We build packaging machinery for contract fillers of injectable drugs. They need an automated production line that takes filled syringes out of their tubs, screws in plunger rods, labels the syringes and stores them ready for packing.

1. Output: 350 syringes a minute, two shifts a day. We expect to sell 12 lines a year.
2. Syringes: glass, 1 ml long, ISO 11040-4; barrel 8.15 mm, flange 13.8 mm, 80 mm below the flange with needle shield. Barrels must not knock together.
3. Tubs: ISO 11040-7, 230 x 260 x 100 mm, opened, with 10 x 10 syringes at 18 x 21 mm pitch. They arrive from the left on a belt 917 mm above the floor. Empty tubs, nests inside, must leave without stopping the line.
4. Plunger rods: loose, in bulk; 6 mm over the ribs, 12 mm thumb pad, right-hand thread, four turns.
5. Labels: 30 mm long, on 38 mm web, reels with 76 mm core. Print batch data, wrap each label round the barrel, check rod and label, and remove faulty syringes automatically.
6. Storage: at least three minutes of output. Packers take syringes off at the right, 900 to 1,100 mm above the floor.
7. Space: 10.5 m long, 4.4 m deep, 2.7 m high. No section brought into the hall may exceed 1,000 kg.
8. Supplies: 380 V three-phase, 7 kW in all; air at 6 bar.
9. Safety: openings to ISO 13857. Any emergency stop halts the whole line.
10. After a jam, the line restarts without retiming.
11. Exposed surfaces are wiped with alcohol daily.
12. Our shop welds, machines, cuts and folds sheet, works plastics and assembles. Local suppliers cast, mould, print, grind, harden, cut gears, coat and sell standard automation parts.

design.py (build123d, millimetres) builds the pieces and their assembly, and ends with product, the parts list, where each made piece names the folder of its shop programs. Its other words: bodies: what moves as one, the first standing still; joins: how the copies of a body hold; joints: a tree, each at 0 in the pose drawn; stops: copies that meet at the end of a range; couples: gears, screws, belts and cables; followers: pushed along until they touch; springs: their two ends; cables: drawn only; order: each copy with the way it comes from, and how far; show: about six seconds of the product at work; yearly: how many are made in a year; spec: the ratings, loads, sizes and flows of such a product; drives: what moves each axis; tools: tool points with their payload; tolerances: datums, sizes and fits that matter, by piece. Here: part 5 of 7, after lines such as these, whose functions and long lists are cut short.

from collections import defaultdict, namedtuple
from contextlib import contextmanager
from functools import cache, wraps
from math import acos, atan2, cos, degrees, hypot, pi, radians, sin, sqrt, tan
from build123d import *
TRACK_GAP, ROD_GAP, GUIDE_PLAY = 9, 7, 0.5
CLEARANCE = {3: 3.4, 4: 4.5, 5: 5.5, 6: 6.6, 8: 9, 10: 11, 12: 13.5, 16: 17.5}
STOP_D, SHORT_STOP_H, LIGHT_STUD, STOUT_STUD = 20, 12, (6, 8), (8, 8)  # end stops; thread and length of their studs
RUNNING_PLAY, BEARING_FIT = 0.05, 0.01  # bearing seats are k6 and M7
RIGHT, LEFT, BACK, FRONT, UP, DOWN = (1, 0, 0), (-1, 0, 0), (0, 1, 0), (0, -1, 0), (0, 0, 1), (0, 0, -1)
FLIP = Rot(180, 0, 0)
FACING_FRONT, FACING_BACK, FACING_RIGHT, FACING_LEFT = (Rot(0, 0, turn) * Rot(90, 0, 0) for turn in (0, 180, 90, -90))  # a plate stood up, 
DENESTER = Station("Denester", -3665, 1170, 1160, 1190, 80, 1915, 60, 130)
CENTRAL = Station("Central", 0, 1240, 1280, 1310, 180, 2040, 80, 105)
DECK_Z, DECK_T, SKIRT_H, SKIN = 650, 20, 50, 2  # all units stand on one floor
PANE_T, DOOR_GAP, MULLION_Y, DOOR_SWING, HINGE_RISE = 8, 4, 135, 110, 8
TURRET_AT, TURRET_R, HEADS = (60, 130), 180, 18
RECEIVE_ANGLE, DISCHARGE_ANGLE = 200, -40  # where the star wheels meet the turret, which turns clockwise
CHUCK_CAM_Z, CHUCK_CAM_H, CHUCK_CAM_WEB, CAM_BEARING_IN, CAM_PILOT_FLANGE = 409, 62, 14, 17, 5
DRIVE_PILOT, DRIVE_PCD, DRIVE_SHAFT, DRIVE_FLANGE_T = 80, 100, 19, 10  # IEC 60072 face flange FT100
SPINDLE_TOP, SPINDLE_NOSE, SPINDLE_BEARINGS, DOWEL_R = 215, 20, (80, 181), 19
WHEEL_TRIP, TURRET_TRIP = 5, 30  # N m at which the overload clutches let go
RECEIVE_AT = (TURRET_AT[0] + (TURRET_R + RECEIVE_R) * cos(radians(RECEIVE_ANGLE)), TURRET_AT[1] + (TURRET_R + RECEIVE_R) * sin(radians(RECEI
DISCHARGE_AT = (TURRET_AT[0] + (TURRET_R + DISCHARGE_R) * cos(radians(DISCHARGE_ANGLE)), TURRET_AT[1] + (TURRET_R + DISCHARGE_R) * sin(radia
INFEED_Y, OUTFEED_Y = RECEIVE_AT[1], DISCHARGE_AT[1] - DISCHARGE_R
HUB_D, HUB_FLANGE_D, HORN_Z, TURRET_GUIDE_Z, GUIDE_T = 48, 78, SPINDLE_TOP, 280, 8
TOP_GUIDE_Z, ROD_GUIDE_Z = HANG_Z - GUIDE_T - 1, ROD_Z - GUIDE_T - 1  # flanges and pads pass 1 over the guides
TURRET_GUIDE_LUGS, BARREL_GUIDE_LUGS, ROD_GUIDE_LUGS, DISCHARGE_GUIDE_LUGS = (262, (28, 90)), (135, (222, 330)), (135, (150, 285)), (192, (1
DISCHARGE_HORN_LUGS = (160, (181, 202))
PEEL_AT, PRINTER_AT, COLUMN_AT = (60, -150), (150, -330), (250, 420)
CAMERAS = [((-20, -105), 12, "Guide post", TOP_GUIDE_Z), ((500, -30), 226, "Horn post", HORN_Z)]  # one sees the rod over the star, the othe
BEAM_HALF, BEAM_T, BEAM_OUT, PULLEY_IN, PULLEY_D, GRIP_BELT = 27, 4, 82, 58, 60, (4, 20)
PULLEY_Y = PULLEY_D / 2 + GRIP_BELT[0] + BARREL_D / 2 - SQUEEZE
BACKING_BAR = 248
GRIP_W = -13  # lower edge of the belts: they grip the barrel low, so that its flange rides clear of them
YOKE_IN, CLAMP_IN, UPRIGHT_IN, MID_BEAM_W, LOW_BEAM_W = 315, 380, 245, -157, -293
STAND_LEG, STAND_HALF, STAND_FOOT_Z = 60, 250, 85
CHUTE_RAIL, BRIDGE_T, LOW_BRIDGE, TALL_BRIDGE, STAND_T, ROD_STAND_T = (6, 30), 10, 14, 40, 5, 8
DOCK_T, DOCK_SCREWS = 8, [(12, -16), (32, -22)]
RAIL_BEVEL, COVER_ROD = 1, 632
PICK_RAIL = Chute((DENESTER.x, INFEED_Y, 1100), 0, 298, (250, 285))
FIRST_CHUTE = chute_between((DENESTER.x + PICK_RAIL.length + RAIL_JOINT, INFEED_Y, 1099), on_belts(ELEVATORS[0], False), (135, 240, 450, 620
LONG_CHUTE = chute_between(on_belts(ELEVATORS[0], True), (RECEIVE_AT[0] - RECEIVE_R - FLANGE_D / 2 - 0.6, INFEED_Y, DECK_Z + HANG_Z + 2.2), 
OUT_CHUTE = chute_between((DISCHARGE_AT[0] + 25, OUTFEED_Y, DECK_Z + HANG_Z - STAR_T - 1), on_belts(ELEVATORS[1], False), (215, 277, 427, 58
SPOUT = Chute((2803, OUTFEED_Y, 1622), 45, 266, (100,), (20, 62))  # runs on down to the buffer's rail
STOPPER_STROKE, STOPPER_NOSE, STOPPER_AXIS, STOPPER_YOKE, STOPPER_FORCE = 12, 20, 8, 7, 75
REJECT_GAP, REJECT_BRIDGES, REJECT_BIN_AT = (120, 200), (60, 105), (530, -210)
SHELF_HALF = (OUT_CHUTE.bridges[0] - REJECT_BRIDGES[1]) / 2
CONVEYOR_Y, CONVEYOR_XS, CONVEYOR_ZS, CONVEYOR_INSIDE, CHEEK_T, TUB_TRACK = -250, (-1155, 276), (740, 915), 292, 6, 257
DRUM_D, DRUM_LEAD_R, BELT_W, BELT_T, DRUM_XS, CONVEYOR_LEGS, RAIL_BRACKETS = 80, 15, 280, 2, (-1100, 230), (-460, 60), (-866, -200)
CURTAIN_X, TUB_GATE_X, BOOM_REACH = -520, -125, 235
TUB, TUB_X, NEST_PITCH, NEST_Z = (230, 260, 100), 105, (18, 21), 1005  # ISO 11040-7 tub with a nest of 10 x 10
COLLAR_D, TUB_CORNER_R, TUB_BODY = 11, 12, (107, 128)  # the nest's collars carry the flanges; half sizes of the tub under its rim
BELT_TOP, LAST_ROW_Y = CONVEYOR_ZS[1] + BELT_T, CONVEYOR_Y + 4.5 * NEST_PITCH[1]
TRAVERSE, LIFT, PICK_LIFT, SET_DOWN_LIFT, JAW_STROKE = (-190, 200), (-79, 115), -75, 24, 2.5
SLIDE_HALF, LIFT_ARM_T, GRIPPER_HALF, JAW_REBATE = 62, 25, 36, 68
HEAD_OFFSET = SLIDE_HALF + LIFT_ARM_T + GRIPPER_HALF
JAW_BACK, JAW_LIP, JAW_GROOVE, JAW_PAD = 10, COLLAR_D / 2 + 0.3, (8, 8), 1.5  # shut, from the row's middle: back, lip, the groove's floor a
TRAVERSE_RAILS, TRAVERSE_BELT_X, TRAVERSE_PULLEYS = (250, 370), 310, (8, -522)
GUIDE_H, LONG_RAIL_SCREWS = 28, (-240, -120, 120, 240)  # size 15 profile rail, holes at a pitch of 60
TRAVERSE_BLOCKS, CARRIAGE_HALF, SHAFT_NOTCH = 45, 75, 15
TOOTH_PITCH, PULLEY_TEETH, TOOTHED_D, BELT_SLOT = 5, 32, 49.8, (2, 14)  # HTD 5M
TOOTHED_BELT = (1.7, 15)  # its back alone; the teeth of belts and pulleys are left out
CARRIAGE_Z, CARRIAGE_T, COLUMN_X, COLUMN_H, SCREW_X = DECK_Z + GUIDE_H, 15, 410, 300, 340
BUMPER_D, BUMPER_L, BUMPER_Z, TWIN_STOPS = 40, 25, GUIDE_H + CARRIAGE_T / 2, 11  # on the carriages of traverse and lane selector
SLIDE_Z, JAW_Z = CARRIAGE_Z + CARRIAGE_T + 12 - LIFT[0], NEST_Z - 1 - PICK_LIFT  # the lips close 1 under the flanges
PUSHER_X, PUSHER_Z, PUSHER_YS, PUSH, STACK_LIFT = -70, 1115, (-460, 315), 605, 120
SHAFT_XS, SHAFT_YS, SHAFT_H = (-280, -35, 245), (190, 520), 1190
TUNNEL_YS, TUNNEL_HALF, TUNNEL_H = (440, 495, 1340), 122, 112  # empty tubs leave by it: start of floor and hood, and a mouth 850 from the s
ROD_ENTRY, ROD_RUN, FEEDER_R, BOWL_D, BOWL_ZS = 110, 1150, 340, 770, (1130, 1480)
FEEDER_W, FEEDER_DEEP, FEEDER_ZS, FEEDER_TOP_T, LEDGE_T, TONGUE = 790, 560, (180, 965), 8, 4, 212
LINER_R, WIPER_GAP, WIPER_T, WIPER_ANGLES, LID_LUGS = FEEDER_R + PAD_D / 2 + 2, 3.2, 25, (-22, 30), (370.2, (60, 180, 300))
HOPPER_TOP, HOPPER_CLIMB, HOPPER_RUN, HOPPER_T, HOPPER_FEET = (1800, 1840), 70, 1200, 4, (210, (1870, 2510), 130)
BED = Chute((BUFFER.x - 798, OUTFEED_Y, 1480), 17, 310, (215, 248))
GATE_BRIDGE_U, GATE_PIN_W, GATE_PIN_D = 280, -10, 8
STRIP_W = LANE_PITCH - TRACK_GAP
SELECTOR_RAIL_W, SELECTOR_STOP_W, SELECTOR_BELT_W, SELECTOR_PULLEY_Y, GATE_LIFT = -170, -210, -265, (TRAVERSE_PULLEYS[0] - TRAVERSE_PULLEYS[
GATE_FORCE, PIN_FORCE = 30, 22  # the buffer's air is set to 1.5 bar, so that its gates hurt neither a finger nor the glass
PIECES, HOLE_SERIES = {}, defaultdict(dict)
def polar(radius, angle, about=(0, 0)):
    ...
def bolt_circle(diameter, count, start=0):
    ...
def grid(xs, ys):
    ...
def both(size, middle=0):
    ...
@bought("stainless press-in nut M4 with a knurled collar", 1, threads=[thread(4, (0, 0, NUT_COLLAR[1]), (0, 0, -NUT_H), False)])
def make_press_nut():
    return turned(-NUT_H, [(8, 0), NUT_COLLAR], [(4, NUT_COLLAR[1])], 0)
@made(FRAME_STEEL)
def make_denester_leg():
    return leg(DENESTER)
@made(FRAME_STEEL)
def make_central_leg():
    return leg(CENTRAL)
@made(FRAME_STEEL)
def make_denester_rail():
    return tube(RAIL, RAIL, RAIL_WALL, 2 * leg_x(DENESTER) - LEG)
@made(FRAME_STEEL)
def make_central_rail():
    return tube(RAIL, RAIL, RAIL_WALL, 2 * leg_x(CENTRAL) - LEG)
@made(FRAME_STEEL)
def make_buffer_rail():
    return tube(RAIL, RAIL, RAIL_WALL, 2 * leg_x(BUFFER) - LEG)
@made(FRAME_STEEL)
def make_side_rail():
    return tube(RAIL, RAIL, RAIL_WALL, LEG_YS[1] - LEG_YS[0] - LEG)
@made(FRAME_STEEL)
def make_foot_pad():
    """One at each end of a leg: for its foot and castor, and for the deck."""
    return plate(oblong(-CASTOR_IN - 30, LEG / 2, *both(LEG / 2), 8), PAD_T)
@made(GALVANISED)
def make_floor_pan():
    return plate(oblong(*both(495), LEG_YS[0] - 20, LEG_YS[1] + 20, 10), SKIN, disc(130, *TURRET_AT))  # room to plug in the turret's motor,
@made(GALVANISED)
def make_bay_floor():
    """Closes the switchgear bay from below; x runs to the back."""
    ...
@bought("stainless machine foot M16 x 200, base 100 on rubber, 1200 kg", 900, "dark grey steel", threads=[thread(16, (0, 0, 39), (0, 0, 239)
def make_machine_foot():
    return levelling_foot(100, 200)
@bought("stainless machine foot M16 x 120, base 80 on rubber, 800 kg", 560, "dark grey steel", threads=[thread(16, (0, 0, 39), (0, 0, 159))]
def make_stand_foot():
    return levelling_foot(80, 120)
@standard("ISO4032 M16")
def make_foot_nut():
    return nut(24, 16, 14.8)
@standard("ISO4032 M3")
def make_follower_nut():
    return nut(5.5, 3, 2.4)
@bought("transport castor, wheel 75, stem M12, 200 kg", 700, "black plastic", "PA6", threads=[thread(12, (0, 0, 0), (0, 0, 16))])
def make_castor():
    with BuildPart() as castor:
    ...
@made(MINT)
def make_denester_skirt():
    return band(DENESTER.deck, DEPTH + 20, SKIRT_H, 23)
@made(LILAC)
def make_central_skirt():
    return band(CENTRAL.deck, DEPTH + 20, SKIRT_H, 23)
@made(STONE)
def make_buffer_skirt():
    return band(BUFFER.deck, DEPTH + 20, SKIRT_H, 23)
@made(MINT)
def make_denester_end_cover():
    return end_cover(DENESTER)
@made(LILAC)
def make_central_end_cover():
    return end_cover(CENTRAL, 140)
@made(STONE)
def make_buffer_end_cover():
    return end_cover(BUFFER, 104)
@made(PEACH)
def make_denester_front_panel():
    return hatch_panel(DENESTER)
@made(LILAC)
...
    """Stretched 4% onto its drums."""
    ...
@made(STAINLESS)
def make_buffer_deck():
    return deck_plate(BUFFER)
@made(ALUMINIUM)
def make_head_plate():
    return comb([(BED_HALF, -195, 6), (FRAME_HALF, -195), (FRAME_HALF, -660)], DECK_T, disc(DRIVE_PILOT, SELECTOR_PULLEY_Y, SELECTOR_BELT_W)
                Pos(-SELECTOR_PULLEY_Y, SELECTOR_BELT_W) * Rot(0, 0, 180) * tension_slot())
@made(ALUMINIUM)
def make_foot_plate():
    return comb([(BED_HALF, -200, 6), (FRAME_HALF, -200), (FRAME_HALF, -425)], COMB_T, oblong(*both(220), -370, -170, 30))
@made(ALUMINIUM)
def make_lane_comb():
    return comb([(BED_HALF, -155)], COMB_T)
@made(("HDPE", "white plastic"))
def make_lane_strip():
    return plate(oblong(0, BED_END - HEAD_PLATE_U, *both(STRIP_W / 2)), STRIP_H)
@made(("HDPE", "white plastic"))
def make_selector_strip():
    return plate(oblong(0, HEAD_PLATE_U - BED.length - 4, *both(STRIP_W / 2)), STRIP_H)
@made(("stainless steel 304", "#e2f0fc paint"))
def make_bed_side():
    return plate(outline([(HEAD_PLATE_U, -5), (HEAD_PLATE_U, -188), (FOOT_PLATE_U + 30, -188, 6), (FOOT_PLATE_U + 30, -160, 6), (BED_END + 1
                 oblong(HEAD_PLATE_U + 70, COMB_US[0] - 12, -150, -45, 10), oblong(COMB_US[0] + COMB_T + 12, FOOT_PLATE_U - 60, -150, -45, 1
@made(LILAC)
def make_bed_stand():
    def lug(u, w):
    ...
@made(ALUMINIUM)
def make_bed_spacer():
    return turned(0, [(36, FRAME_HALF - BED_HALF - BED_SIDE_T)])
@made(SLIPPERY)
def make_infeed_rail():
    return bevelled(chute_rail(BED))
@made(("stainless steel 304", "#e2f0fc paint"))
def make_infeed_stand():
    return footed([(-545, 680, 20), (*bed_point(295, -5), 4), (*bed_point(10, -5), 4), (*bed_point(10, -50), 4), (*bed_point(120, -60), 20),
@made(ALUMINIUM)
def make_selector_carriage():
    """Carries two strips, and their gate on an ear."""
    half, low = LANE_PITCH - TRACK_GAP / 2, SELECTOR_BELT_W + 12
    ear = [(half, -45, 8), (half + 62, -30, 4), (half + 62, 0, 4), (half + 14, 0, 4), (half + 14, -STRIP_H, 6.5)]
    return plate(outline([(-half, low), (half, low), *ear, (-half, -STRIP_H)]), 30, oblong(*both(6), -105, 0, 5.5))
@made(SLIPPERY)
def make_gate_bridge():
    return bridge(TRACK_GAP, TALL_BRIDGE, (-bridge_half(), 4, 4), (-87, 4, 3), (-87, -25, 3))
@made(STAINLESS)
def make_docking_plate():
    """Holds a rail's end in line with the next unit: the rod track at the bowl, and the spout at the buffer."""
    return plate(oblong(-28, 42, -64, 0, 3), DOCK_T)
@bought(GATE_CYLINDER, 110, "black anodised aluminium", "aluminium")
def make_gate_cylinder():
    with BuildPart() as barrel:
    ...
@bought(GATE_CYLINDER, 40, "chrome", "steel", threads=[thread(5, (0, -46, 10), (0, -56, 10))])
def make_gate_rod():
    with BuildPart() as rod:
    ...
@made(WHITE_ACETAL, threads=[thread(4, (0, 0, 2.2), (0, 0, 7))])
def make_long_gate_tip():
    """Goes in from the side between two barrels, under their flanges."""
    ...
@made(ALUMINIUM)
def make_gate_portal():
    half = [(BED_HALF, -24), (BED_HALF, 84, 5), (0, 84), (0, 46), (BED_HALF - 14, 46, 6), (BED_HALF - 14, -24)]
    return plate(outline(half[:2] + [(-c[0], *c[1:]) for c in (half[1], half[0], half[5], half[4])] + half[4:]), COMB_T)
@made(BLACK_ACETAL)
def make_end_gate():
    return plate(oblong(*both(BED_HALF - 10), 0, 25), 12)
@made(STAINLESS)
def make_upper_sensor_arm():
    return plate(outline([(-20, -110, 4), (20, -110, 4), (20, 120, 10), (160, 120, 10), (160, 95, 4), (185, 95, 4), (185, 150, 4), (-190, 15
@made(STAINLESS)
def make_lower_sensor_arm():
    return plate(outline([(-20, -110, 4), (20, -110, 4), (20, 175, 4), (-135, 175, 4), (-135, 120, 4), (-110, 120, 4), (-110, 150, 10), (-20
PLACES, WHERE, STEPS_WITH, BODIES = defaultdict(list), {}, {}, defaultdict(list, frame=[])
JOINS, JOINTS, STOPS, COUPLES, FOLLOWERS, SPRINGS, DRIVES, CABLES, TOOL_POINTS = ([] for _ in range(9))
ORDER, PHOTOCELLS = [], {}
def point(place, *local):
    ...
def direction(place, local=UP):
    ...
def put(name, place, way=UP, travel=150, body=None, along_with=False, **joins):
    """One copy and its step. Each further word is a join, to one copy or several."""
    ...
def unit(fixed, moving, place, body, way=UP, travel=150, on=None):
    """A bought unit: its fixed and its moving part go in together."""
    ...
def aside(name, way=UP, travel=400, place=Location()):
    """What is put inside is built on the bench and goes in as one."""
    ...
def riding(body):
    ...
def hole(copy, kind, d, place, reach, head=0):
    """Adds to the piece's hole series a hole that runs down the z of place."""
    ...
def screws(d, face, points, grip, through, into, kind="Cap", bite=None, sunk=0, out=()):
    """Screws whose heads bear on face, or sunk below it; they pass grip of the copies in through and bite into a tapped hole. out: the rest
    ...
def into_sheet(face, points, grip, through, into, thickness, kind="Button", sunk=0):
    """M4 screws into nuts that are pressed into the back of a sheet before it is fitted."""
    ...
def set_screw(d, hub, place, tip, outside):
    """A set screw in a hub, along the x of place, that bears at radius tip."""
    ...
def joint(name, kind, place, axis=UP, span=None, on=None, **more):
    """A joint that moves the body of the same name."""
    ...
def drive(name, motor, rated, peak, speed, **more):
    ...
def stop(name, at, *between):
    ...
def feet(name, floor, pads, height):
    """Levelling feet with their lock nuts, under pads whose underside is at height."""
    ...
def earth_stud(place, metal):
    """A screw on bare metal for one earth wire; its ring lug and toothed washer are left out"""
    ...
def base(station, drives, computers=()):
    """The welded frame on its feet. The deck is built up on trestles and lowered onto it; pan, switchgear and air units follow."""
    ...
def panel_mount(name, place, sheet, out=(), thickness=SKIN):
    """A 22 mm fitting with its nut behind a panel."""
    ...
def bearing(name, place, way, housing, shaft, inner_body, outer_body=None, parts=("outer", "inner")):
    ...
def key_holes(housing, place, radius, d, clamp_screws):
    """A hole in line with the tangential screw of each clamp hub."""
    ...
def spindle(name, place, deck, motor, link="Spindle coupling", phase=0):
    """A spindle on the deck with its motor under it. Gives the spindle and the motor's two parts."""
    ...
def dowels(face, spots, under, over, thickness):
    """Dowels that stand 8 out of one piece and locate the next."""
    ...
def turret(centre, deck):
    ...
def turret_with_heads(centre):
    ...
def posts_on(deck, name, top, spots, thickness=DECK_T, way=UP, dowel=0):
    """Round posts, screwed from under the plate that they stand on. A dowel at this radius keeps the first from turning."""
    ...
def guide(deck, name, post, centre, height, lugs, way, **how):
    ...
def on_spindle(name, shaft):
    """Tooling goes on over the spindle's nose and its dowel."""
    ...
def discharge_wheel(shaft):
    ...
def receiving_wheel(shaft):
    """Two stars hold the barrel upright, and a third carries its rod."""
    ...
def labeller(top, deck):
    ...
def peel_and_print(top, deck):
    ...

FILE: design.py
def central_station():
    servos = ["turret", "receiving wheel", "discharge wheel", "shuttle", "spin roller 1", "spin roller 2", "spin roller 3", "label wrap", "label feed"]
    with base(CENTRAL, {**dict.fromkeys(servos, "Servo drive"), **dict.fromkeys(("backing rewind", "rod feeder", "hopper belt"), "Inverter")},
              [("Motion controller", 210), ("Vision computer", 350)]) as frame:
        top, deck = frame.at * Pos(0, 0, DECK_Z), frame.deck
        centre, receive, discharge = (top * Pos(*at, 0) for at in (TURRET_AT, RECEIVE_AT, DISCHARGE_AT))
        turret(centre, deck)
        shafts, motors = {}, labeller(top, deck)
        for name, place, angle in (("receiving wheel", receive, RECEIVE_ANGLE), ("discharge wheel", discharge, DISCHARGE_ANGLE)):
            shafts[name], motors[name] = spindle(name, place, deck, "Axis servo", "Wheel clutch", angle + 180)
            drive(name, motors[name], WHEEL_TRIP, WHEEL_TRIP, 720)
        discharge_wheel(shafts["discharge wheel"])
        for start in (DISCHARGE_ANGLE + 2, RECEIVE_ANGLE - 119):
            guide(deck, "Turret guide", "Turret guide post", centre * Rot(0, 0, start), TURRET_GUIDE_Z, TURRET_GUIDE_LUGS, (*polar(1, 59), 0))
        turret_with_heads(centre)
        guide(deck, "Discharge horn", "Turret guide post", discharge, TURRET_GUIDE_Z, DISCHARGE_HORN_LUGS, [(0, 0, 1), (-14, -20, 0), (-60, -70, 0)])
        peel_and_print(top, deck)
        guide(deck, "Discharge guide", "Guide post", discharge, TOP_GUIDE_Z, DISCHARGE_GUIDE_LUGS, UP)
        receiving_wheel(shafts["receiving wheel"])
        guide(deck, "Barrel guide", "Turret guide post", receive, TURRET_GUIDE_Z, BARREL_GUIDE_LUGS, [(3.5, -40, 0), (0, -25, 0), (0, 0, 300)])
        guide(deck, "Rod guide", "Rod guide post", receive, ROD_GUIDE_Z, ROD_GUIDE_LUGS, UP, turn={"at": point(receive), "axis": UP, "angle": -40})
        column, = posts_on(deck, "Cam column", top, [COLUMN_AT], dowel=21)
        heading = degrees(atan2(COLUMN_AT[1] - TURRET_AT[1], COLUMN_AT[0] - TURRET_AT[0]))
        span = centre * Rot(0, 0, heading) * Pos(0, 0, CHUCK_CAM_Z + CHUCK_CAM_H)
        with aside("chuck cam", travel=150):
            cam = put("Chuck cam", centre * Rot(0, 0, RECEIVE_ANGLE) * Pos(0, 0, CHUCK_CAM_Z))
            bearing("Idler bearing", span * Pos(0, 0, -CAM_BEARING_IN), DOWN, cam, "Cam pilot-1", "turret")
        hole(cam, "socket", 32 - BEARING_FIT, span * Pos(0, 0, -CHUCK_CAM_WEB) * FLIP, CHUCK_CAM_WEB)
        bridge = put("Cam bridge", span)
        dowels(span, grid([0], both(40)), cam, bridge, 15)
        screws(8, span * Pos(0, 0, 15), bolt_circle(70, 3), 15, bridge, cam)
        screws(6, span * Pos(bridge_reach(), 0, 15), grid(both(22), [0]), 15, bridge, column, sunk=6.5)
        knob = WHERE[put("Hand knob", span * Pos(bridge_reach(), 0, 15))]
        hole(bridge, "clear", CLEARANCE[8], knob, 15)
        hole(column, "tapped", 8, knob * Pos(0, 0, -15), 20)
        eyes = []
        for at, heading, post_name, height in CAMERAS:
            post, = posts_on(deck, post_name, top, [at])
            eyes.append(put("Camera", top * Pos(*at, height) * Rot(0, 0, heading)))
            screws(6, WHERE[eyes[-1]] * Pos(0, 0, 6), [(0, 0)], 6, eyes[-1], post, "Button")
        central_chutes(deck)
        rod_track_stand(deck)
    return frame


def chute_frame(chute, heading=0):
    return Pos(*chute.start) * Rot(0, 0, heading) * Rot(0, chute.fall, 0)


def bridge_on(along, arch, s, rails):
    return put(arch, along * Pos(s - BRIDGE_T / 2, 0, 0) * FACING_RIGHT, BACK, weld=rails)


def track(chute, rail, arch, covers=0, gap=TRACK_GAP, heading=0, front=None):
    """Two rails welded under their bridges. Gives the bridges and the rails."""
    along = chute_frame(chute, heading)
    rails = [put(front or rail, along * Pos(0, -gap / 2, 0) * FACING_FRONT)]
    arches = [bridge_on(along, arch, s, rails[0]) for s in chute.bridges]
    rods = []
    for start in range(30, covers * COVER_ROD, COVER_ROD):
        over = [copy for copy, s in zip(arches, chute.bridges) if start < s < start + COVER_ROD]
        rods.append(put("Cover rod", along * Pos(start, 0, LOW_BRIDGE - 4) * FACING_RIGHT, FRONT, weld=over + rods))
    rails.append(put(rail, along * Pos(0, gap / 2 + CHUTE_RAIL[0], 0) * FACING_FRONT, FRONT, weld=arches))
    return arches, rails


def to_bridges(stand, arches, side=1, thickness=STAND_T, out=()):
    """Screws through a stand into the legs of bridges."""
    for arch in arches:
        screws(5, WHERE[arch] * Pos(side * (bridge_half() + thickness), -15, BRIDGE_T / 2) * Rot(0, 90 * side, 0), [(0, 0)], thickness, stand, arch, "Button", bite=5, out=out)


def photocell(watches, place, carrier, sheet=0):
    PHOTOCELLS[watches] = put("Photocell", place)
    fixing = (place * Pos(0, 0, 4), grid([0], both(15)), 4, PHOTOCELLS[watches], carrier)
    into_sheet(*fixing, sheet) if sheet else screws(4, *fixing, "Button")


def bridge_top(arch, clear):
    return WHERE[arch] * Pos(0, clear + 12, BRIDGE_T / 2) * Rot(-90, 0, 90)


def foot_screws(stand, xs, into, thickness=STAND_T, y=34, d=6):
    screws(d, WHERE[stand] * Pos(0, 0, thickness), grid(xs, [y]), thickness, stand, into, "Button" if d == 6 else "Cap")


def stopper(name, place, carrier, tip, tip_at=None, force=STOPPER_FORCE, kind="Cap"):
    """A twin-rod cylinder lying on place, its rods out along -y. A tip with a place of its own is screwed to the yoke, a pin into it."""
    joint(name, "slide", place * Pos(0, 4, STOPPER_AXIS), BACK, (0, STOPPER_STROKE))
    yoke = place * Pos(0, -STOPPER_NOSE, STOPPER_AXIS) * FACING_BACK
    with aside(name, BACK, 45, place):
        barrel, rod = unit("Stopper cylinder", "Stopper rod", place, name)
        with riding(name):
            if tip_at is None:
                put(tip, yoke, DOWN, 20)
                hole(rod, "tapped", 4, yoke * FLIP, STOPPER_YOKE)
            else:
                screws(4, yoke * Pos(0, 0, STOPPER_YOKE), grid(both(22), [0]), STOPPER_YOKE, rod, put(tip, tip_at, tuple(direction(tip_at.inverse() * place, FRONT))), kind)
    screws(4, place * Pos(0, 0, 2 * STOPPER_AXIS), grid([0], (8, 32)), 2 * STOPPER_AXIS, barrel, carrier, bite=4.5, sunk=5)
    drive(name, (barrel, rod), force, force, 600)


def central_chutes(deck):
    with aside("long chute", [(-150, 0, 5), (0, 0, 500)]):
        arches, _ = track(LONG_CHUTE, "Long chute rail", "Low bridge", 2)
        beam = put("Long chute beam", chute_frame(LONG_CHUTE) * Pos(0, -bridge_half(), 0) * FACING_FRONT)
        to_bridges(beam, arches[:1] + arches[2:], -1, 8)
        stand = put("Long chute stand", Pos(-590, INFEED_Y - bridge_half(), DECK_Z), DOWN)
        screws(6, WHERE[beam] * Pos(0, 0, 8), grid((1065, 1110, 1155), [-105]), 8, beam, stand, "Button", bite=6)
        photocell("in chute", bridge_top(arches[1], LOW_BRIDGE), arches[1])
    foot_screws(stand, (15, 115), deck, 6, 42, 8)
    along = chute_frame(OUT_CHUTE)
    with aside("out chute", RIGHT, 100):
        arches, rails = track(OUT_CHUTE, "Out chute rail", "Tall bridge", front="Out chute tail")
        leading = [bridge_on(along, "Tall bridge", s, rails[1]) for s in REJECT_BRIDGES]
        put("Out chute head", WHERE[rails[0]], FRONT, weld=leading)
        shelf = put("Gate shelf", along * Pos(sum(REJECT_GAP) / 2, -16, -25 - STAND_T), DOWN)
        screws(4, WHERE[shelf] * FLIP, grid(both(SHELF_HALF), [0]), STAND_T, shelf, [leading[1], arches[0]])
        stopper("reject gate", along * Pos(sum(REJECT_GAP) / 2, -TRACK_GAP / 2 - CHUTE_RAIL[0] - STOPPER_NOSE, -25) * Rot(0, 0, 180), shelf, "Reject gate", WHERE[rails[0]], kind="Button")
        photocell("out chute", bridge_top(arches[2], TALL_BRIDGE), arches[2])  # also confirms each reject
    stand = put("Out chute stand", Pos(395, OUTFEED_Y + bridge_half(), DECK_Z), BACK, 30)
    foot_screws(stand, (25, 180), deck)
    to_bridges(stand, leading[1:] + arches[:2])
    put("Reject bin", Pos(*REJECT_BIN_AT, DECK_Z), RIGHT, 200, rests=deck)


def stand_earth(pad):
    return earth_stud(WHERE[pad] * Pos(0, STAND_LEG / 2, 4) * FACING_BACK, pad)


def elevator_stand(lift, along):
    name, y = lift.name, lift.start[1]
    beam = put(name + " low beam", along * Pos(60, 0, LOW_BEAM_W) * FACING_RIGHT)
    uprights = [put("Elevator upright", along * Pos(u, 0, LOW_BEAM_W + 35), weld=beam) for u in (UPRIGHT_IN, lift.length - UPRIGHT_IN)]
    legs, pads, floor = [], [], []
    for x, size in zip(lift.legs, ("short", "long")):
        for side, facing in ((-1, FACING_FRONT), (1, FACING_BACK)):
            trunnion = put("Trunnion", Pos(x, y + 25 * side, beam_level(lift, x)) * facing, weld=beam)
            floor.append(Pos(x, y + side * STAND_HALF, 0))
            legs.append(put(f"{name} {size} leg", floor[-1] * Pos(0, 0, STAND_FOOT_Z + 8), (0, side, 0), weld=trunnion))
            pads.append(put("Stand foot plate", floor[-1] * Pos(0, 0, STAND_FOOT_Z), DOWN, weld=legs[-1]))
            put("Stand leg cap", floor[-1] * Pos(0, 0, beam_level(lift, x) + 32), weld=legs[-1])
        put("Cross brace", Pos(x, y - STAND_HALF + STAND_LEG / 2, lift.brace) * FACING_BACK, FRONT, 400, weld=legs[-2:])
    for k, side in enumerate((-1, 1)):
        put(name + " brace", Pos(lift.legs[0] + STAND_LEG / 2, y + side * STAND_HALF, lift.brace) * FACING_RIGHT, (side, 0, 0), weld=legs[k::2])
    feet("Stand foot", floor, pads, STAND_FOOT_Z)
    return uprights, stand_earth(pads[1])


def idler(name, axle, stud, wheel, seat_z):
    """A pulley on a double-row bearing, kept on its stud by a washer and a screw."""
    joint(name, "hinge", axle * Pos(0, 0, seat_z + 8), on="frame")
    with aside(name, travel=60, place=axle):
        pulley = put(wheel, axle, body=name)
        bearing("Idler bearing", axle * Pos(0, 0, seat_z), DOWN, pulley, stud, "frame", name)
    put("Large washer", axle * Pos(0, 0, seat_z + 16), travel=30)
    screws(6, axle * Pos(0, 0, seat_z + 17.6), [(0, 0)], 1.8, [], stud, "Button")
    return pulley


def elevator(number, lift):
    """Two belts, each with its motor, grip the barrels between them. Gives the stand's earth stud."""
    name, length = lift.name, lift.length
    along = Pos(*lift.start) * Rot(0, -lift.climb, 0)
    with aside(name + " elevator stand", FRONT, 600):
        uprights, earth = elevator_stand(lift, along)
    middle = put(name + " mid beam", along * Pos(UPRIGHT_IN + 20, 0, MID_BEAM_W) * FACING_RIGHT, LEFT)
    screws(8, along * Pos(UPRIGHT_IN - 20, 0, MID_BEAM_W) * FACING_LEFT, grid([0], both(20)), 40, uprights[0], middle)
    # Lever and knobs clamp the belts at this format's height; the slots for other formats are left out
    lever = WHERE[put("Height lever", along * Pos(length - UPRIGHT_IN + 20, 0, MID_BEAM_W - 20) * Rot(0, 90, 0), travel=65)]
    hole(uprights[1], "clear", CLEARANCE[8], lever, 40)
    hole(middle, "tapped", 8, lever * Pos(0, 0, -40), 15)
    beams = []
    for side, word in ((1, "rear"), (-1, "front")):
        axis, half = f"elevator {number} {word}", along * Pos(length / 2, 0, 0) * Rot(0, 0, 90 - 90 * side)
        low, high = (along * Pos(u, side * PULLEY_Y, 0) for u in (PULLEY_IN, length - PULLEY_IN))
        floor = BEAM_T - BEAM_HALF
        with aside(axis + " beam", BACK, 400, half):
            beams.append(put(name + " belt beam", half * Pos(-length / 2, 0, 0) * FACING_RIGHT))
            yokes = [put("Belt yoke", half * Pos(end * (length / 2 - YOKE_IN), 35, 0) * Rot(0, 0, 90 + 90 * end) * FACING_FRONT * Pos(0, 0, -10), FRONT) for end in (-1, 1)]
            screws(6, half * Pos(0, 35, floor), [(end * (length / 2 - YOKE_IN) + dx, 0) for end in (-1, 1) for dx in both(12)], BEAM_T, beams[-1], yokes, "Button")
            count, row = (length - 200) // BACKING_BAR, half * Pos(0, PULLEY_Y - PULLEY_D / 2 + 10.1, floor)
            middles = [BACKING_BAR * (k - (count - 1) / 2) for k in range(count)]
            bars = [put("Backing bar", row * Pos(x, 0, 0), along_with=k > 0) for k, x in enumerate(middles)]
            screws(4, row * Pos(0, 0, 48), [(x, 0) for centre in middles for x in both(85, centre)], 48, bars[0], beams[-1], bite=4, sunk=4)
            joint(axis, "hinge", low * Pos(0, 0, -BEAM_HALF))
            motor = unit("Elevator motor", "Elevator motor shaft", low * Pos(0, 0, -BEAM_HALF), axis, DOWN)
            stud = put("Elevator idler stud", high, DOWN)
            for axle, under in ((low, motor[0]), (high, stud)):
                hole(beams[-1], "clear", 22, axle * Pos(0, 0, floor), BEAM_T)
                screws(5, axle * Pos(0, 0, floor), grid(both(24), [0]), BEAM_T, beams[-1], under, "Button", bite=6)
            with riding(axis):
                driver = put("Elevator drive pulley", low)
                set_screw(8, driver, low * Pos(0, 0, 13), 4, 15)
            follower = idler(axis + " idler", high, stud, "Elevator idler pulley", GRIP_W - 2)
            belt = put(name + " grip belt", low * Pos(0, 0, GRIP_W))
        face = half * Pos(0, 45, MID_BEAM_W) * FACING_BACK
        for end, yoke in zip((1, -1), yokes):
            screws(8, face, [(end * (length / 2 - YOKE_IN), 0)], 20, yoke, middle)
            knob = WHERE[put("Hand knob", face * Pos(end * (length / 2 - CLAMP_IN), 0, 0), travel=40)]
            hole(yoke, "clear", CLEARANCE[8], knob, 20)
            hole(middle, "tapped", 8, knob * Pos(0, 0, -20), 15)
        COUPLES.append({"follows": axis + " idler", "drive": axis, "between": [follower, driver], "belt": belt})
        drive(axis, motor, 3, 6, 600)
    if number == 2:
        pin = along * Pos(length - 16, 0, -11)
        with aside("spout", [(32, 0, 0), (0, 0, 450)], place=along):
            _, rails = track(SPOUT, "Spout rail", "Tall bridge")
            spacers = [put("Spout spacer", pin * facing * Pos(0, 0, TRACK_GAP / 2 + CHUTE_RAIL[0]), weld=rail) for facing, rail in zip((FACING_BACK, FACING_FRONT), rails[::-1])]
        for beam, spacer, facing in zip(beams, spacers, (FACING_BACK, FACING_FRONT)):
            screws(6, pin * facing * Pos(0, 0, BEAM_OUT), [(0, 0)], BEAM_T, beam, spacer, "Button")
        tie = put("Docking plate", WHERE["Infeed rail-1"] * Pos(68, 40, CHUTE_RAIL[0]))
        screws(4, WHERE[tie] * Pos(0, 0, DOCK_T), grid((-14, 32), [-54]) + DOCK_SCREWS, DOCK_T, tie, ["Infeed rail-1", rails[0]], "Button", bite=4)
    across = along * Pos(length - 110, 0, 0)
    arch = put("Hood bridge", across * FACING_RIGHT, BACK)
    for beam, facing in zip(beams, (FACING_BACK, FACING_FRONT)):
        screws(4, across * Pos(7.5, 0, 10) * facing * Pos(0, 0, BEAM_OUT + 12), grid([0], both(8)), 12, arch, beam, bite=4)
    screws(5, across * Pos(7.5, 0, 79), grid([0], both(8)), 3, put("Elevator hood", along * Pos(length, 15, 76) * FACING_FRONT, BACK), arch, "Button", bite=7)
    return earth


def guideway(rail_name, place, slide, offsets, bed, spots, way=UP):
    """A profile rail along the x of place. Gives its blocks, one at each offset."""
    rail = put(rail_name, place, way, 60)
    runners = [put("Guide block", place * Pos(offset, 0, 0), body=slide, along_with=True) for offset in offsets]
    screws(4, place * Pos(0, 0, 15), grid(spots, [0]), 15, rail, bed, sunk=5)
    return runners


def onto_block(runner, carrier, thickness, sunk=4.5):
    screws(4, WHERE[runner] * Pos(0, 0, GUIDE_H + thickness), grid(both(13), both(13)), thickness, carrier, runner, bite=4.5, sunk=sunk)


def belt_drive(name, place, centres, belt_name, bed, offset, out=()):
    """A servo through the bed at place, its return pulley further along x, and the clamp on the run at +y."""
    joint(name + " pulley", "hinge", place * Pos(0, 0, -DECK_T))
    with aside(name + " drive", DOWN, 60, place):
        motor = unit("Axis servo", "Axis servo shaft", place * Pos(0, 0, -DECK_T), name + " pulley")
        with riding(name + " pulley"):
            pulley = put("Toothed pulley", place)
            set_screw(8, pulley, place * Pos(0, 0, -4), DRIVE_SHAFT / 2 - 1, 20)
    screws(6, place * Pos(0, 0, -DECK_T - DRIVE_FLANGE_T) * FLIP, bolt_circle(DRIVE_PCD, 4), DRIVE_FLANGE_T, motor[0], bed, out=out)
    far = place * Pos(centres, 0, 0)
    stud = put("Return stud", far)
    put("Foot nut", far * Pos(0, 0, -DECK_T - 14.8), DOWN, 25)
    wheel = idler(name + " idler", far, stud, "Return pulley", 5)
    belt = put(belt_name, place * Pos(0, 0, 6), "wound")  # laid on slack, then tensioned
    clamp = put("Belt clamp", place * Pos(offset, (TOOTHED_D + TOOTHED_BELT[0]) / 2, GUIDE_H) * FLIP, DOWN, 40, body=name)
    for k in range(-3, 4):
        hole(clamp, "drilled", 3.2, WHERE[clamp] * Pos(k * TOOTH_PITCH, 1.5, 6.5 + BELT_SLOT[1]), BELT_SLOT[1])
    COUPLES.append({"follows": name + " pulley", "drive": name, "ratio": -360 / (PULLEY_TEETH * TOOTH_PITCH), "between": [pulley, clamp], "belt": belt})
    COUPLES.append({"follows": name + " idler", "drive": name + " pulley", "between": [wheel, pulley], "belt": belt})
    drive(name, motor, 430, 600, 1500)  # the peak is limited to what the belt bears
    return clamp


def onto_clamp(clamp, carrier, thickness):
    screws(4, WHERE[clamp] * FLIP * Pos(0, 0, thickness), [(-12, -6.5), (12, 6.5)], thickness, carrier, clamp, bite=4.5, sunk=4.5)

def end_stop(name, place, carrier):
    stud, = PIECES[name]["threads"]
    hole(carrier, "tapped", stud["d"], place, -stud["to"][2])
    return put(name, place, travel=15)


def drums(name, place, centres, belt_name, ways=(UP, UP)):
    """A drum motor at place and its idler further along x, in their belt; z runs from one cheek to the other."""
    ends = []
    for body, parts, x in ((name, ("Drum motor", "Drum motor shell"), 0), (name + " idler", ("Idler drum axle", "Idler drum"), centres)):
        joint(body, "hinge", place * Pos(x, 0, CONVEYOR_INSIDE / 2))
        ends.append(unit(*parts, place * Pos(x, 0, 0), body, ways[len(ends)], 300))
    belt = put(belt_name, place * Pos(0, 0, (CONVEYOR_INSIDE - BELT_W) / 2), "wound")  # slid over the drums slack, then tensioned
    COUPLES.append({"follows": name + " idler", "drive": name, "between": [ends[1][1], ends[0][1]], "belt": belt})
    drive(name, ends[0], 10, 20, 290)
    return ends[0][0], ends[1][0]


def cable_bush(motor, cheek, thickness):
    outside = WHERE[motor] * Pos(DRUM_LEAD_R, 0, -thickness) * FLIP
    hole(cheek, "clear", 12, WHERE[put("Cable bush", outside, travel=20, press=cheek)], thickness)


def tub_handling(at, halt, cheek):
    ledge = at * Pos(TUB_GATE_X, CONVEYOR_Y + CONVEYOR_INSIDE / 2 + CHEEK_T, BELT_TOP + 8)
    bracket = put("Conveyor leg", ledge * Pos(50, 0, 0) * Rot(0, 180, 0), BACK)
    screws(6, ledge * Pos(0, STAND_T, -120) * FACING_BACK, grid(both(35), [0]), STAND_T, bracket, cheek, "Button")
    stopper("tub gate", ledge * Pos(0, 8, 0), bracket, "Tub gate", ledge * Pos(0, 8 - STOPPER_NOSE, 3))
    seat = Pos(*point(WHERE[halt], 0, 25, 6)) * Rot(0, 0, 90)
    screws(4, seat * Pos(0, 0, STAND_T), grid(both(SHELF_HALF), [0]), STAND_T, put("Gate shelf", seat), halt, "Button")
    top = at * Pos(TUB_X, CONVEYOR_Y, BELT_TOP + 25 + STAND_T)
    stopper("tub fork", top * Pos(TUB_BODY[0] + 17 + STOPPER_NOSE, 0, 0) * Rot(0, 0, -90), "Gate shelf-1", "Tub fork", top * Pos(0, 0, 3))
    photocell("tub", WHERE[halt] * Pos(-90, 17, 12) * Rot(0, 0, 90), halt)


def tub_conveyor(at, deck):
    half, axle_z = CONVEYOR_INSIDE / 2, CONVEYOR_ZS[1] - DRUM_D / 2
    legs, cheeks = [], []
    with aside("tub conveyor"):
        bed = put("Conveyor bed", at * Pos(DRUM_XS[0] + DRUM_D / 2 + 5, CONVEYOR_Y, CONVEYOR_ZS[1]) * FACING_RIGHT)
        motor, axle = drums("tub belt", at * Pos(DRUM_XS[1], CONVEYOR_Y - half, axle_z) * FACING_BACK, DRUM_XS[1] - DRUM_XS[0], "Tub belt")
        for side, facing in ((-1, FACING_FRONT), (1, FACING_BACK)):
            y = CONVEYOR_Y + side * (half + CHEEK_T)
            cheek = put("Conveyor side", at * Pos(0, y + CHEEK_T * (side < 0), 0) * FACING_FRONT, (0, 0, -side))
            face, turn = at * Pos(0, y, 0) * facing, Rot(0, 0, 90 - 90 * side)
            into_sheet(face, grid([-side * x for x in (-1000, -620, 130)], [CONVEYOR_ZS[1] - 28]), CHEEK_T, cheek, bed, 3)
            screws(8, face, [(-side * DRUM_XS[1], axle_z)], CHEEK_T, cheek, motor)
            screws(8, face, [(-side * DRUM_XS[0], axle_z)], CHEEK_T, [], axle)
            for x in CONVEYOR_LEGS:
                legs.append(put("Conveyor leg", at * Pos(x + 50, y, DECK_Z) * turn * Pos(-50, 0, 0), BACK))
                screws(6, face * Pos(-side * (x + 50), DECK_Z + 120, STAND_T), grid(both(35), [0]), STAND_T, legs[-1], cheek, "Button", bite=6)
            with aside(f"tub rail {(side + 3) // 2}", (0, side, 0)):
                rail = put("Tub rail", at * Pos(CONVEYOR_XS[0], CONVEYOR_Y + side * (TUB_TRACK / 2 + 3) + 3, 972) * FACING_FRONT)
                brackets = [put("Tub rail bracket", at * Pos(x, y, 820) * turn * FACING_RIGHT * Pos(0, 0, -12.5), RIGHT) for x in RAIL_BRACKETS]
                for x, bracket in zip(RAIL_BRACKETS, brackets):
                    screws(5, face * Pos(-side * x, 972, 19), [(0, 0)], half + CHEEK_T + 13 - TUB_TRACK / 2, bracket, rail, bite=5, sunk=22)
            for x, bracket in zip(RAIL_BRACKETS, brackets):
                screws(6, face * Pos(-side * x, 0, 19), grid([0], (832, 858)), 19, bracket, cheek, bite=6)
            curtain = put("Light curtain", face * Pos(-side * CURTAIN_X, BELT_TOP, 0))
            screws(4, WHERE[curtain] * Pos(0, 0, 25), grid([0], (-60, -20)), 25, curtain, cheek, bite=5)
            cheeks.append((side, face, cheek))
        cable_bush(motor, cheeks[0][2], CHEEK_T)
        x = TUB_X + TUB_BODY[0] + 0.2
        halt = put("Tub stop", at * Pos(x, CONVEYOR_Y, BELT_TOP) * FACING_RIGHT, BACK)
        for side, face, cheek in cheeks:
            screws(6, face * Pos(0, 0, 19), [(-side * (x + 6), BELT_TOP - 17)], 19, halt, cheek, bite=6)
        tub_handling(at, halt, cheeks[1][2])
    for stand in legs:
        foot_screws(stand, (15, 85), deck)


def lift_unit(at):
    """The column with its screw, slide and motor, on the traverse's carriage. Gives carriage and slide."""
    foot, top = CARRIAGE_Z + CARRIAGE_T, CARRIAGE_Z + CARRIAGE_T + COLUMN_H
    axis = at * Pos(SCREW_X, 0, top)
    joint("lift", "slide", at * Pos(COLUMN_X - 10, 0, SLIDE_Z + 35), span=LIFT)
    joint("lift screw", "hinge", axis * Pos(0, 0, 12))
    column = put("Lift column", at * Pos(COLUMN_X, 0, foot) * FACING_RIGHT)
    middle = foot + COLUMN_H / 2
    runners = [guideway("Short guide rail", at * Pos(COLUMN_X, y, middle) * Rot(0, -90, 0), "lift", [SLIDE_Z + 35 - middle], column, (-120, 60, 120))[0] for y in both(40)]
    with riding("lift"):
        slide = put("Lift slide", at * Pos(COLUMN_X - GUIDE_H, 0, SLIDE_Z) * FACING_LEFT)
        for runner in runners:
            onto_block(runner, slide, 12)
        shelf = put("Nut shelf", at * Pos(0, 0, SLIDE_Z + 70), LEFT)
        screws(5, WHERE[shelf] * Pos(0, 0, 12), grid([COLUMN_X - GUIDE_H - 6], both(40)), 12, shelf, slide)
    with aside("lift head"):
        head = put("Lift top plate", at * Pos(0, 0, top))
        upper = end_stop("Short end stop", at * Pos(COLUMN_X - GUIDE_H - 6, 20, top) * FLIP, head)
        support, sleeve = unit("Screw support", "Screw support sleeve", axis, "lift screw")
        screws(4, axis * Pos(0, 0, 25), bolt_circle(44, 4), 10, support, head)
    screws(6, at * Pos(COLUMN_X + 10, 0, top + 15), grid([0], both(25)), 15, head, column)
    screw = put("Lift screw", axis, DOWN, 320, body="lift screw", press=sleeve)  # drawn against its shoulder by the unit's lock nut
    ball_nut = put("Lift nut", at * Pos(SCREW_X, 0, SLIDE_Z + 70), body="lift", along_with=True)
    with riding("lift"):
        screws(5, WHERE[ball_nut] * Pos(0, 0, -10) * FLIP, bolt_circle(38, 4, 45), 10, ball_nut, shelf)
    carriage = put("Traverse carriage", at * Pos(0, 0, CARRIAGE_Z), DOWN)
    screws(8, at * Pos(COLUMN_X + 10, 0, CARRIAGE_Z) * FLIP, grid([0], both(25)), CARRIAGE_T, carriage, column)
    lower = end_stop("Short end stop", at * Pos(COLUMN_X - GUIDE_H - 6, 0, foot), carriage)
    joiner = put("Lift coupling", axis * Pos(0, 0, 37), body="lift screw", clamp=screw)
    stool = put("Motor stool", axis * Pos(0, 0, 15))
    key_holes(stool, axis * Rot(0, 0, 165), 42, 10, (10, [70]))
    motor = unit("Lift servo", "Lift servo shaft", axis * Pos(0, 0, 91) * FLIP, "lift screw", DOWN)
    JOINS.append([joiner, motor[1], "clamp"])
    screws(5, axis * Pos(0, 0, 97), bolt_circle(70, 4, 45), 82, [motor[0], stool], head)
    COUPLES.append({"follows": "lift screw", "drive": "lift", "ratio": -18, "between": [screw, ball_nut], "unit": True})
    drive("lift", motor, 350, 1050, 1000, brake=True)
    stop("lift", LIFT[0], slide, lower)
    stop("lift", LIFT[1], shelf, upper)
    return carriage, slide


def row_gripper(at, slide):
    hand = at * Pos(TUB_X, HEAD_OFFSET, JAW_Z + 100)
    with aside("row gripper", travel=200):
        body, jaws = put("Gripper", hand), []
        sides = [(f"{word} jaw", hand * Rot(0, 0, turn)) for word, turn in (("rear", 0), ("front", 180))]
        fingers = [put("Gripper finger", place, body=name, along_with=True) for name, place in sides]
        for (name, place), runner in zip(sides, fingers):
            joint(name, "slide", place * Pos(0, 16, 15), BACK, (0, JAW_STROKE))
            with riding(name):
                with aside(name, DOWN, 150):
                    jaws.append(put("Row jaw", place * Pos(0, JAW_BACK, -100) * FACING_FRONT))
                    put("Jaw pad", place * Pos(0, JAW_GROOVE[0], -100) * FACING_FRONT, glue=jaws[-1])
                screws(5, place * Pos(0, JAW_BACK + 12, -16) * FACING_BACK, grid(both(12), [0]), 12, runner, jaws[-1], bite=6)
            drive(name, (body, runner), 60, 60, 50)
        arm = put("Lift arm", at * Pos(0, HEAD_OFFSET - GRIPPER_HALF, SLIDE_Z) * FACING_FRONT)
        screws(6, WHERE[arm] * Pos(TUB_X, 0, LIFT_ARM_T), grid(both(35), (425, 455)), LIFT_ARM_T, arm, body)
        box = put("Head box", WHERE[arm] * Pos(80, 490, LIFT_ARM_T))
        screws(5, WHERE[box] * Pos(0, -14, 4), grid(both(58), [0]), 4, box, arm)
    screws(5, WHERE[arm] * Pos(COLUMN_X - GUIDE_H - 6, 0, 0) * Rot(0, 180, 0), grid([0], (8, 35, 62)), LIFT_ARM_T, arm, slide, "Countersunk")
    screws(5, WHERE[arm] * Pos(SCREW_X, 76, 0) * Rot(0, 180, 0), grid(both(18), [0]), LIFT_ARM_T, arm, "Nut shelf-1", "Countersunk")
    TOOL_POINTS.append({"on": body, "at": point(hand, 0, 0, -100), "payload_kg": 0.12})
    return box


def collector(at, deck):
    top, y = at * Pos(0, 0, DECK_Z), CONVEYOR_Y + PUSH
    with aside("collector", travel=1200):
        stack = put("Stack shaft", top * Pos(0, 0, 5))
        floor = put("Collector base", top, DOWN, weld=stack)
        put("Service shaft", top * Pos(0, 0, 5), LEFT, weld=floor)
        for x, turn in ((SHAFT_XS[1] + SKIN, 0), (SHAFT_XS[2] - SKIN, 180)):
            wall = at * Pos(x, y, BELT_TOP + TUB[2] + 10) * Rot(0, 0, turn)
            pawl = put("Stack pawl", wall * Pos(0, 60, 0) * FACING_FRONT, RIGHT, 40)
            into_sheet(wall * Pos(0.8, 0, 11) * FACING_RIGHT, grid(both(45), [0]), 0.8, pawl, stack, SKIN)
        photocell("stack", top * Pos(SHAFT_XS[1], SHAFT_YS[0] + 220, SHAFT_H - 60) * FACING_LEFT, stack, SKIN)
    screws(6, top * Pos(0, 0, 5), grid((SHAFT_XS[0] - 13, SHAFT_XS[2] + 13), (SHAFT_YS[0] + 30, SHAFT_YS[1] - 30)), 5, floor, deck, "Button")
    place = top * Pos(TUB_X, y, 0)
    joint("stacker", "slide", place * Pos(0, 0, 175), span=(0, STACK_LIFT))
    cylinder = unit("Stack cylinder", "Stack rod", place, "stacker", [(0, 0, 10), (0, 250, 0)])
    screws(6, place * Pos(0, 0, 10), grid(both(33), [0]), 10, cylinder[0], deck)
    with riding("stacker"):
        screws(5, at * Pos(TUB_X, y, BELT_TOP), [(0, 0)], 5, put("Stack platform", at * Pos(TUB_X, y, BELT_TOP - 5), BACK, 260), cylinder[1], "Countersunk")
    drive("stacker", cylinder, 240, 240, 200)
    spots = grid([TUB_X], (-20, 150))
    standing = posts_on(deck, "Tub slide post", top, spots)
    screws(5, at * Pos(0, 0, BELT_TOP), spots, 5, put("Tub slide", at * Pos(TUB_X, CONVEYOR_Y + 156, BELT_TOP - 5), [(0, 0, 60), (0, -90, 0), (0, 0, 300)]), standing, "Countersunk")
    # Once the stack is full the stacker stays down, and each tub pushes the one before it out through the tunnel
    spots = grid(both(100, TUB_X), (470, 575))
    with aside("tub tunnel", [(0, 0, 10), (0, 300, 0)]):
        way_out = put("Tunnel floor", at * Pos(TUB_X, 0, BELT_TOP - 5))
        standing = [put("Tub slide post", top * Pos(*spot, 0), DOWN, along_with=k > 0) for k, spot in enumerate(spots)]
        screws(5, at * Pos(0, 0, BELT_TOP), spots, 5, way_out, standing, "Countersunk")
        put("Tunnel hood", at * Pos(TUB_X, TUNNEL_YS[1], BELT_TOP) * FACING_BACK, BACK, weld=way_out)
    screws(8, top * Pos(0, 0, -DECK_T) * FLIP, [(x, -y) for x, y in spots], DECK_T, deck, standing)


def pusher(at, deck):
    top, spots = at * Pos(0, 0, DECK_Z), grid([PUSHER_X], PUSHER_YS)
    rear = posts_on(deck, "Pusher post", top, spots[1:])
    place = at * Pos(PUSHER_X, PUSHER_YS[0], PUSHER_Z)
    joint("pusher", "slide", place * Pos(0, 78, 20), BACK, (0, PUSH), after={"lift": LIFT[1], "tub fork": STOPPER_STROKE})
    with aside("pusher", [(0, 0, 3), (0, -160, 0), (0, 0, 300)]):
        cylinder = unit("Pusher cylinder", "Pusher carriage", place, "pusher")
        with riding("pusher"):
            paddle = put("Pusher paddle", place * Pos(0, 38, 0) * FACING_FRONT)
            screws(5, WHERE[paddle] * Pos(0, -8, 10), grid(both(10), [0]), 10, paddle, cylinder[1])
            for x in both(70, TUB_X):
                end_stop("Tall end stop", WHERE[paddle] * Pos(x - PUSHER_X, -150, 0) * FLIP, paddle)
    standing = posts_on(deck, "Pusher post", top, spots[:1], way=FRONT) + rear
    screws(6, at * Pos(0, 0, PUSHER_Z + 40), spots, 40, cylinder[0], standing, sunk=10)
    drive("pusher", cylinder, 150, 150, 1000)


def denester_station():
    with base(DENESTER, {"traverse": "Servo drive", "lift": "Servo drive", "tub belt": "Inverter", "elevator 1": "Inverter"}) as frame:
        at, deck = frame.at, frame.deck
        top, y = at * Pos(0, 0, DECK_Z), LAST_ROW_Y - HEAD_OFFSET
        middle = y + sum(TRAVERSE) / 2
        joint("traverse", "slide", top * Pos(TRAVERSE_BELT_X, y, 15), BACK, TRAVERSE, after={"lift": LIFT[1]})
        runners = [runner for x in TRAVERSE_RAILS
                   for runner in guideway("Long guide rail", top * Pos(x, middle, 0) * Rot(0, 0, 90), "traverse", both(TRAVERSE_BLOCKS, y - middle), deck, LONG_RAIL_SCREWS)]
        clamp = belt_drive("traverse", top * Pos(TRAVERSE_BELT_X, TRAVERSE_PULLEYS[0], 0) * Rot(0, 0, -90), TRAVERSE_PULLEYS[0] - TRAVERSE_PULLEYS[1], "Traverse belt", deck, TRAVERSE_PULLEYS[0] - y)
        with riding("traverse"):
            with aside("lift"):
                carriage, slide = lift_unit(at * Pos(0, y, 0))
            for runner in runners:
                onto_block(runner, carriage, CARRIAGE_T)
            onto_clamp(clamp, carriage, CARRIAGE_T)
        for end, way, facing in zip(TRAVERSE, (-1, 1), (FACING_FRONT, FACING_BACK)):
            edge = top * Pos(COLUMN_X + 10, y + way * CARRIAGE_HALF, 0)
            with riding("traverse"):
                bumper = end_stop("Carriage bumper", edge * Pos(0, 0, BUMPER_Z) * facing, carriage)
            pins = [end_stop("Tall end stop", edge * Pos(x, end + way * (BUMPER_L + STOP_D / 2), 0), deck) for x in both(TWIN_STOPS)]
            stop("traverse", end, bumper, pins[0])
        tub_conveyor(at, deck)
        collector(at, deck)
        joint("tub", "slide", at * Pos(TUB_X, CONVEYOR_Y, BELT_TOP), BACK, (0, PUSH), loose=True, after={"lift": LIFT[1], "tub fork": STOPPER_STROKE})
        put("Tub", at * Pos(TUB_X, CONVEYOR_Y, BELT_TOP), body="tub")
        pusher(at, deck)
        with riding("lift"):
            box = row_gripper(at * Pos(0, y, 0), slide)
        column, = posts_on(deck, "Cam column", top, [(CONVEYOR_LEGS[0] + 50, CONVEYOR_Y + BOOM_REACH)], dowel=21)
        with aside("nest sensor"):
            boom = put("Sensor boom", WHERE[column] * Pos(0, 0, CHUCK_CAM_Z + CHUCK_CAM_H))
            sensor = put("Nest sensor", WHERE[boom] * Pos(0, -BOOM_REACH, -50), DOWN)
            screws(5, WHERE[boom] * Pos(0, -BOOM_REACH, 30), grid(both(80), [0]), 30, boom, sensor, sunk=20.5)
        screws(6, WHERE[boom] * Pos(0, 0, 30), grid(both(22), [0]), 30, boom, column, sunk=6.5)
        pedestal, = posts_on(deck, "Vibrator pedestal", top, [(365, 118)])
        vibrator = put("Linear feeder", WHERE[pedestal] * Pos(0, 0, 300))
        screws(6, WHERE[vibrator] * Pos(0, 0, 12), grid(both(28), [22]), 12, vibrator, pedestal)
        for chute, name, cover, foot, width, under in ((PICK_RAIL, "Pick rail", 0, (236, DECK_Z + 380), 64, vibrator), (FIRST_CHUTE, "First chute", 1, (442, DECK_Z), 90, deck)):
            with aside(name):
                arches, _ = track(chute, name.removesuffix(" rail") + " rail", "Low bridge", cover)
                stand = put(name + " stand", at * Pos(foot[0], INFEED_Y + bridge_half(), foot[1]), BACK)
                to_bridges(stand, arches[:2])
            foot_screws(stand, (12, width - 12), under)
        for k in range(10):
            put("Syringe", at * Pos(TUB_X + NEST_PITCH[0] * (k - 4.5), *PICK_RAIL.start[1:]), along_with=k > 0, rests=["Pick rail-1", "Pick rail-2"])
    return frame


def rod_feeder(rail):
    """Gives the earth studs of its stand and of the hopper, and the hopper's stop button."""
    at, reach = Pos(*feeder_at(), 0), FEEDER_W / 2 - SKIN - STAND_LEG / 2
    floor = [at * Pos(x, y, 0) * Rot(0, 0, 180 * (y > 0)) for y in both(reach + (FEEDER_DEEP - FEEDER_W) / 2) for x in both(reach)]
    with aside("rod feeder", (*polar(1, ROD_ENTRY), 0), 900):
        table = put("Feeder top", at * Pos(0, 0, FEEDER_ZS[1]))
        legs = [put("Feeder leg", spot * Pos(0, 0, STAND_FOOT_Z + 8), DOWN, weld=table) for spot in floor]
        pads = [put("Stand foot plate", spot * Pos(0, 0, STAND_FOOT_Z), DOWN, weld=post) for spot, post in zip(floor, legs)]
        feet("Stand foot", floor, pads, STAND_FOOT_Z)
        earth = stand_earth(pads[3])
        for k, turn in enumerate((Rot(0, 0, 0), Rot(0, 0, 180))):
            cover = put("Feeder cover", at * turn * Pos(0, 0, FEEDER_ZS[0]), FRONT, 420)
            screws(4, at * turn * FACING_FRONT * Pos(0, 0, FEEDER_DEEP / 2), grid(both(reach), (240, 900)), SKIN, cover, legs[2 * k:2 * k + 2][::1 - 2 * k], "Button", bite=5)
        top, spots = at * Pos(0, 0, BOWL_ZS[0]), bolt_circle(600, 4, 45)
        standing = posts_on(table, "Bowl post", at * Pos(0, 0, FEEDER_ZS[1] + FEEDER_TOP_T), spots, FEEDER_TOP_T)
        with aside("bowl drive"):
            bed = put("Bowl base", top * Pos(0, 0, -DECK_T))
            shaft, motor = spindle("rod feeder", top, bed, "Feeder motor")
            timed, rim = top * Rot(0, 0, ROD_ENTRY + 90), bolt_circle(728, 4, 58)
            ledge_posts = posts_on(bed, "Horn post", timed, rim)
        screws(8, top, spots, DECK_T, bed, standing)
        drive("rod feeder", motor, 40, 45, 420)
        with aside("bowl"):
            ledge = put("Bowl ledge", timed * Pos(0, 0, SPINDLE_TOP))
            floor_of_bowl = timed * Pos(0, 0, SPINDLE_TOP + LEDGE_T)
            put("Bowl liner", floor_of_bowl, weld=ledge)
            wall = put("Bowl wall", timed * Pos(0, 0, 1), travel=300, weld=ledge)
            lugs = [put("Hatch stop", at * Rot(0, 0, angle + 180) * Pos(-LID_LUGS[0], 0, BOWL_ZS[1] - 5), weld=wall) for angle in LID_LUGS[1]]
            dock = put("Docking plate", timed * Pos(FEEDER_R + ROD_GAP / 2 + CHUTE_RAIL[0], TONGUE, SPINDLE_TOP) * FACING_RIGHT, FRONT, weld=ledge)
        screws(6, floor_of_bowl, rim, LEDGE_T, ledge, ledge_posts, "Button")
        with riding("rod feeder"):
            on_spindle("Feeder disc", shaft)
            cone = put("Feeder cone", top * Pos(0, 0, SPINDLE_TOP + LEDGE_T))
            screws(8, WHERE[cone] * Pos(0, 0, 45), [(0, 0)], 45, [], shaft, bite=10)
        spots = [polar(368, angle) for angle in (-9, 6)]
        for spot, z in grid(spots, (0, WIPER_GAP / 2)):
            put("Large washer", floor_of_bowl * Pos(*spot, z), travel=30)
        wiper = put("Bowl wiper", floor_of_bowl * Pos(0, 0, WIPER_GAP), [(0, 0, 60), (-60, 0, 0), (0, 0, 100)])
        screws(5, WHERE[wiper] * Pos(0, 0, WIPER_T), spots, WIPER_T + WIPER_GAP, wiper, ledge, bite=LEDGE_T, sunk=15)
        lid = put("Bowl lid", at * Pos(0, 0, BOWL_ZS[1]))
        for lug in lugs:
            screws(4, WHERE[lug] * Pos(11, 0, 5 + PANE_T), grid([0], both(15)), PANE_T, lid, lug)
        photocell("bowl", WHERE[lid] * Pos(-280, 0, PANE_T), lid)  # meters the hopper belt
    screws(4, WHERE[dock] * Pos(0, 0, DOCK_T), DOCK_SCREWS, DOCK_T, dock, rail, "Button", bite=4)
    x, (spread, foot_ys, foot_z) = feeder_at()[0], HOPPER_FEET
    side = Pos(x - CONVEYOR_INSIDE / 2, 0, 0) * FACING_RIGHT
    head = side * Pos(*HOPPER_TOP, 0) * Rot(0, 0, -HOPPER_CLIMB)
    with aside("rod hopper", BACK, 600):
        cheeks = [put("Hopper cheek", side * Pos(0, 0, -HOPPER_T))]
        between = [put(name, side, weld=cheeks[0]) for name in ("Hopper floor", "Hopper hood", "Hopper spout")]
        between.append(put("Hopper tie", Pos(x, 0, FEEDER_ZS[1] + FEEDER_TOP_T), RIGHT, weld=cheeks[0]))
        cheeks.append(put("Hopper cheek", side * Pos(0, 0, CONVEYOR_INSIDE), weld=between))
        bars = [put("Hopper foot bar", Pos(x, y, foot_z), DOWN, weld=cheeks) for y in foot_ys]
        feet("Stand foot", [Pos(fx, y, 0) for y in foot_ys for fx in both(spread, x)], [bar for bar in bars for _ in (0, 1)], foot_z)
        axles = drums("hopper belt", head, HOPPER_RUN, "Hopper belt", ([(100, 0, 0), (0, 250, 0)], [(-700, 0, 0), (0, 250, 0)]))
        screws(8, head * Pos(0, 0, CONVEYOR_INSIDE + HOPPER_T), grid((0, HOPPER_RUN), [0]), HOPPER_T, cheeks[1], axles)
        screws(8, head * Pos(0, 0, -HOPPER_T) * FLIP, grid((0, HOPPER_RUN), [0]), HOPPER_T, cheeks[0], axles)
        cable_bush(axles[0], cheeks[0], HOPPER_T)
        button = panel_mount("Stop button", side * Pos(2390, 680, -HOPPER_T) * FLIP, cheeks[0], thickness=HOPPER_T)
        bond = earth_stud(WHERE[bars[0]] * Pos(0, 0, 12), bars[0])
    screws(8, WHERE[between[-1]] * Pos(0, 1575, STAND_T), grid(both(120), [0]), STAND_T, between[-1], table)
    return (earth, bond), button


def rod_track_stand(deck):
    chute = rod_track()
    stand = put("Rod track stand", Pos(*chute.start[:2], DECK_Z) * Rot(0, 0, ROD_ENTRY + 180) * Pos(520, bridge_half(), 0))
    foot_screws(stand, (15, 95), deck, ROD_STAND_T, 50, 8)
    return stand


def rod_rails(stand):
    chute = rod_track()
    with aside("rod track", LEFT, 700, chute_frame(chute, ROD_ENTRY + 180)):
        arches, rails = track(chute, "Rod track rail", "Rod bridge", gap=ROD_GAP, heading=ROD_ENTRY + 180)
    to_bridges(stand, arches[2:4], thickness=ROD_STAND_T, out=[(0, 200, 0)])
    photocell("rod track", bridge_top(arches[1], LOW_BRIDGE), arches[1])  # the wheels run only while barrels and rods both queue
    return rails[0]


def end_gate(place, carrier, xs):
    """Two air cylinders lying on place, their rods out along -y."""
    joint("end gate", "slide", place * Pos(xs[0], 10, 10), BACK, (0, GATE_LIFT))
    with aside("end gate", travel=30, place=place):
        cylinders = [unit("Gate cylinder", "Gate rod", place * Pos(x, 0, 0), "end gate") for x in xs]
        bar = put("End gate", place * Pos(0, -71, 4), FRONT, body="end gate")
    for x, (barrel, _) in zip(xs, cylinders):
        hole(bar, "tapped", 5, place * Pos(x, -46, 10) * FACING_BACK, 10)
        screws(4, place * Pos(x, 0, 20), grid(both(9), [6]), 20, barrel, carrier)
    drive("end gate", cylinders[0], GATE_FORCE * len(xs), GATE_FORCE * len(xs), 400)


def pin_gate(name, u, carrier, rail):
    """A pin through the front rail of a buffer track; its cylinder lies on the carrier's lower face, at u."""
    place = chute_frame(BED) * Pos(u, -TRACK_GAP / 2 - STRIP_W - 0.5 - STOPPER_NOSE, GATE_PIN_W) * FACING_RIGHT * Rot(0, 0, 90)
    stopper(name, place, carrier, "Long gate tip", force=PIN_FORCE)
    hole(rail, "clear", GATE_PIN_D + 1, place * Pos(0, -STOPPER_NOSE - 0.5, STOPPER_AXIS) * FACING_BACK, STRIP_W)
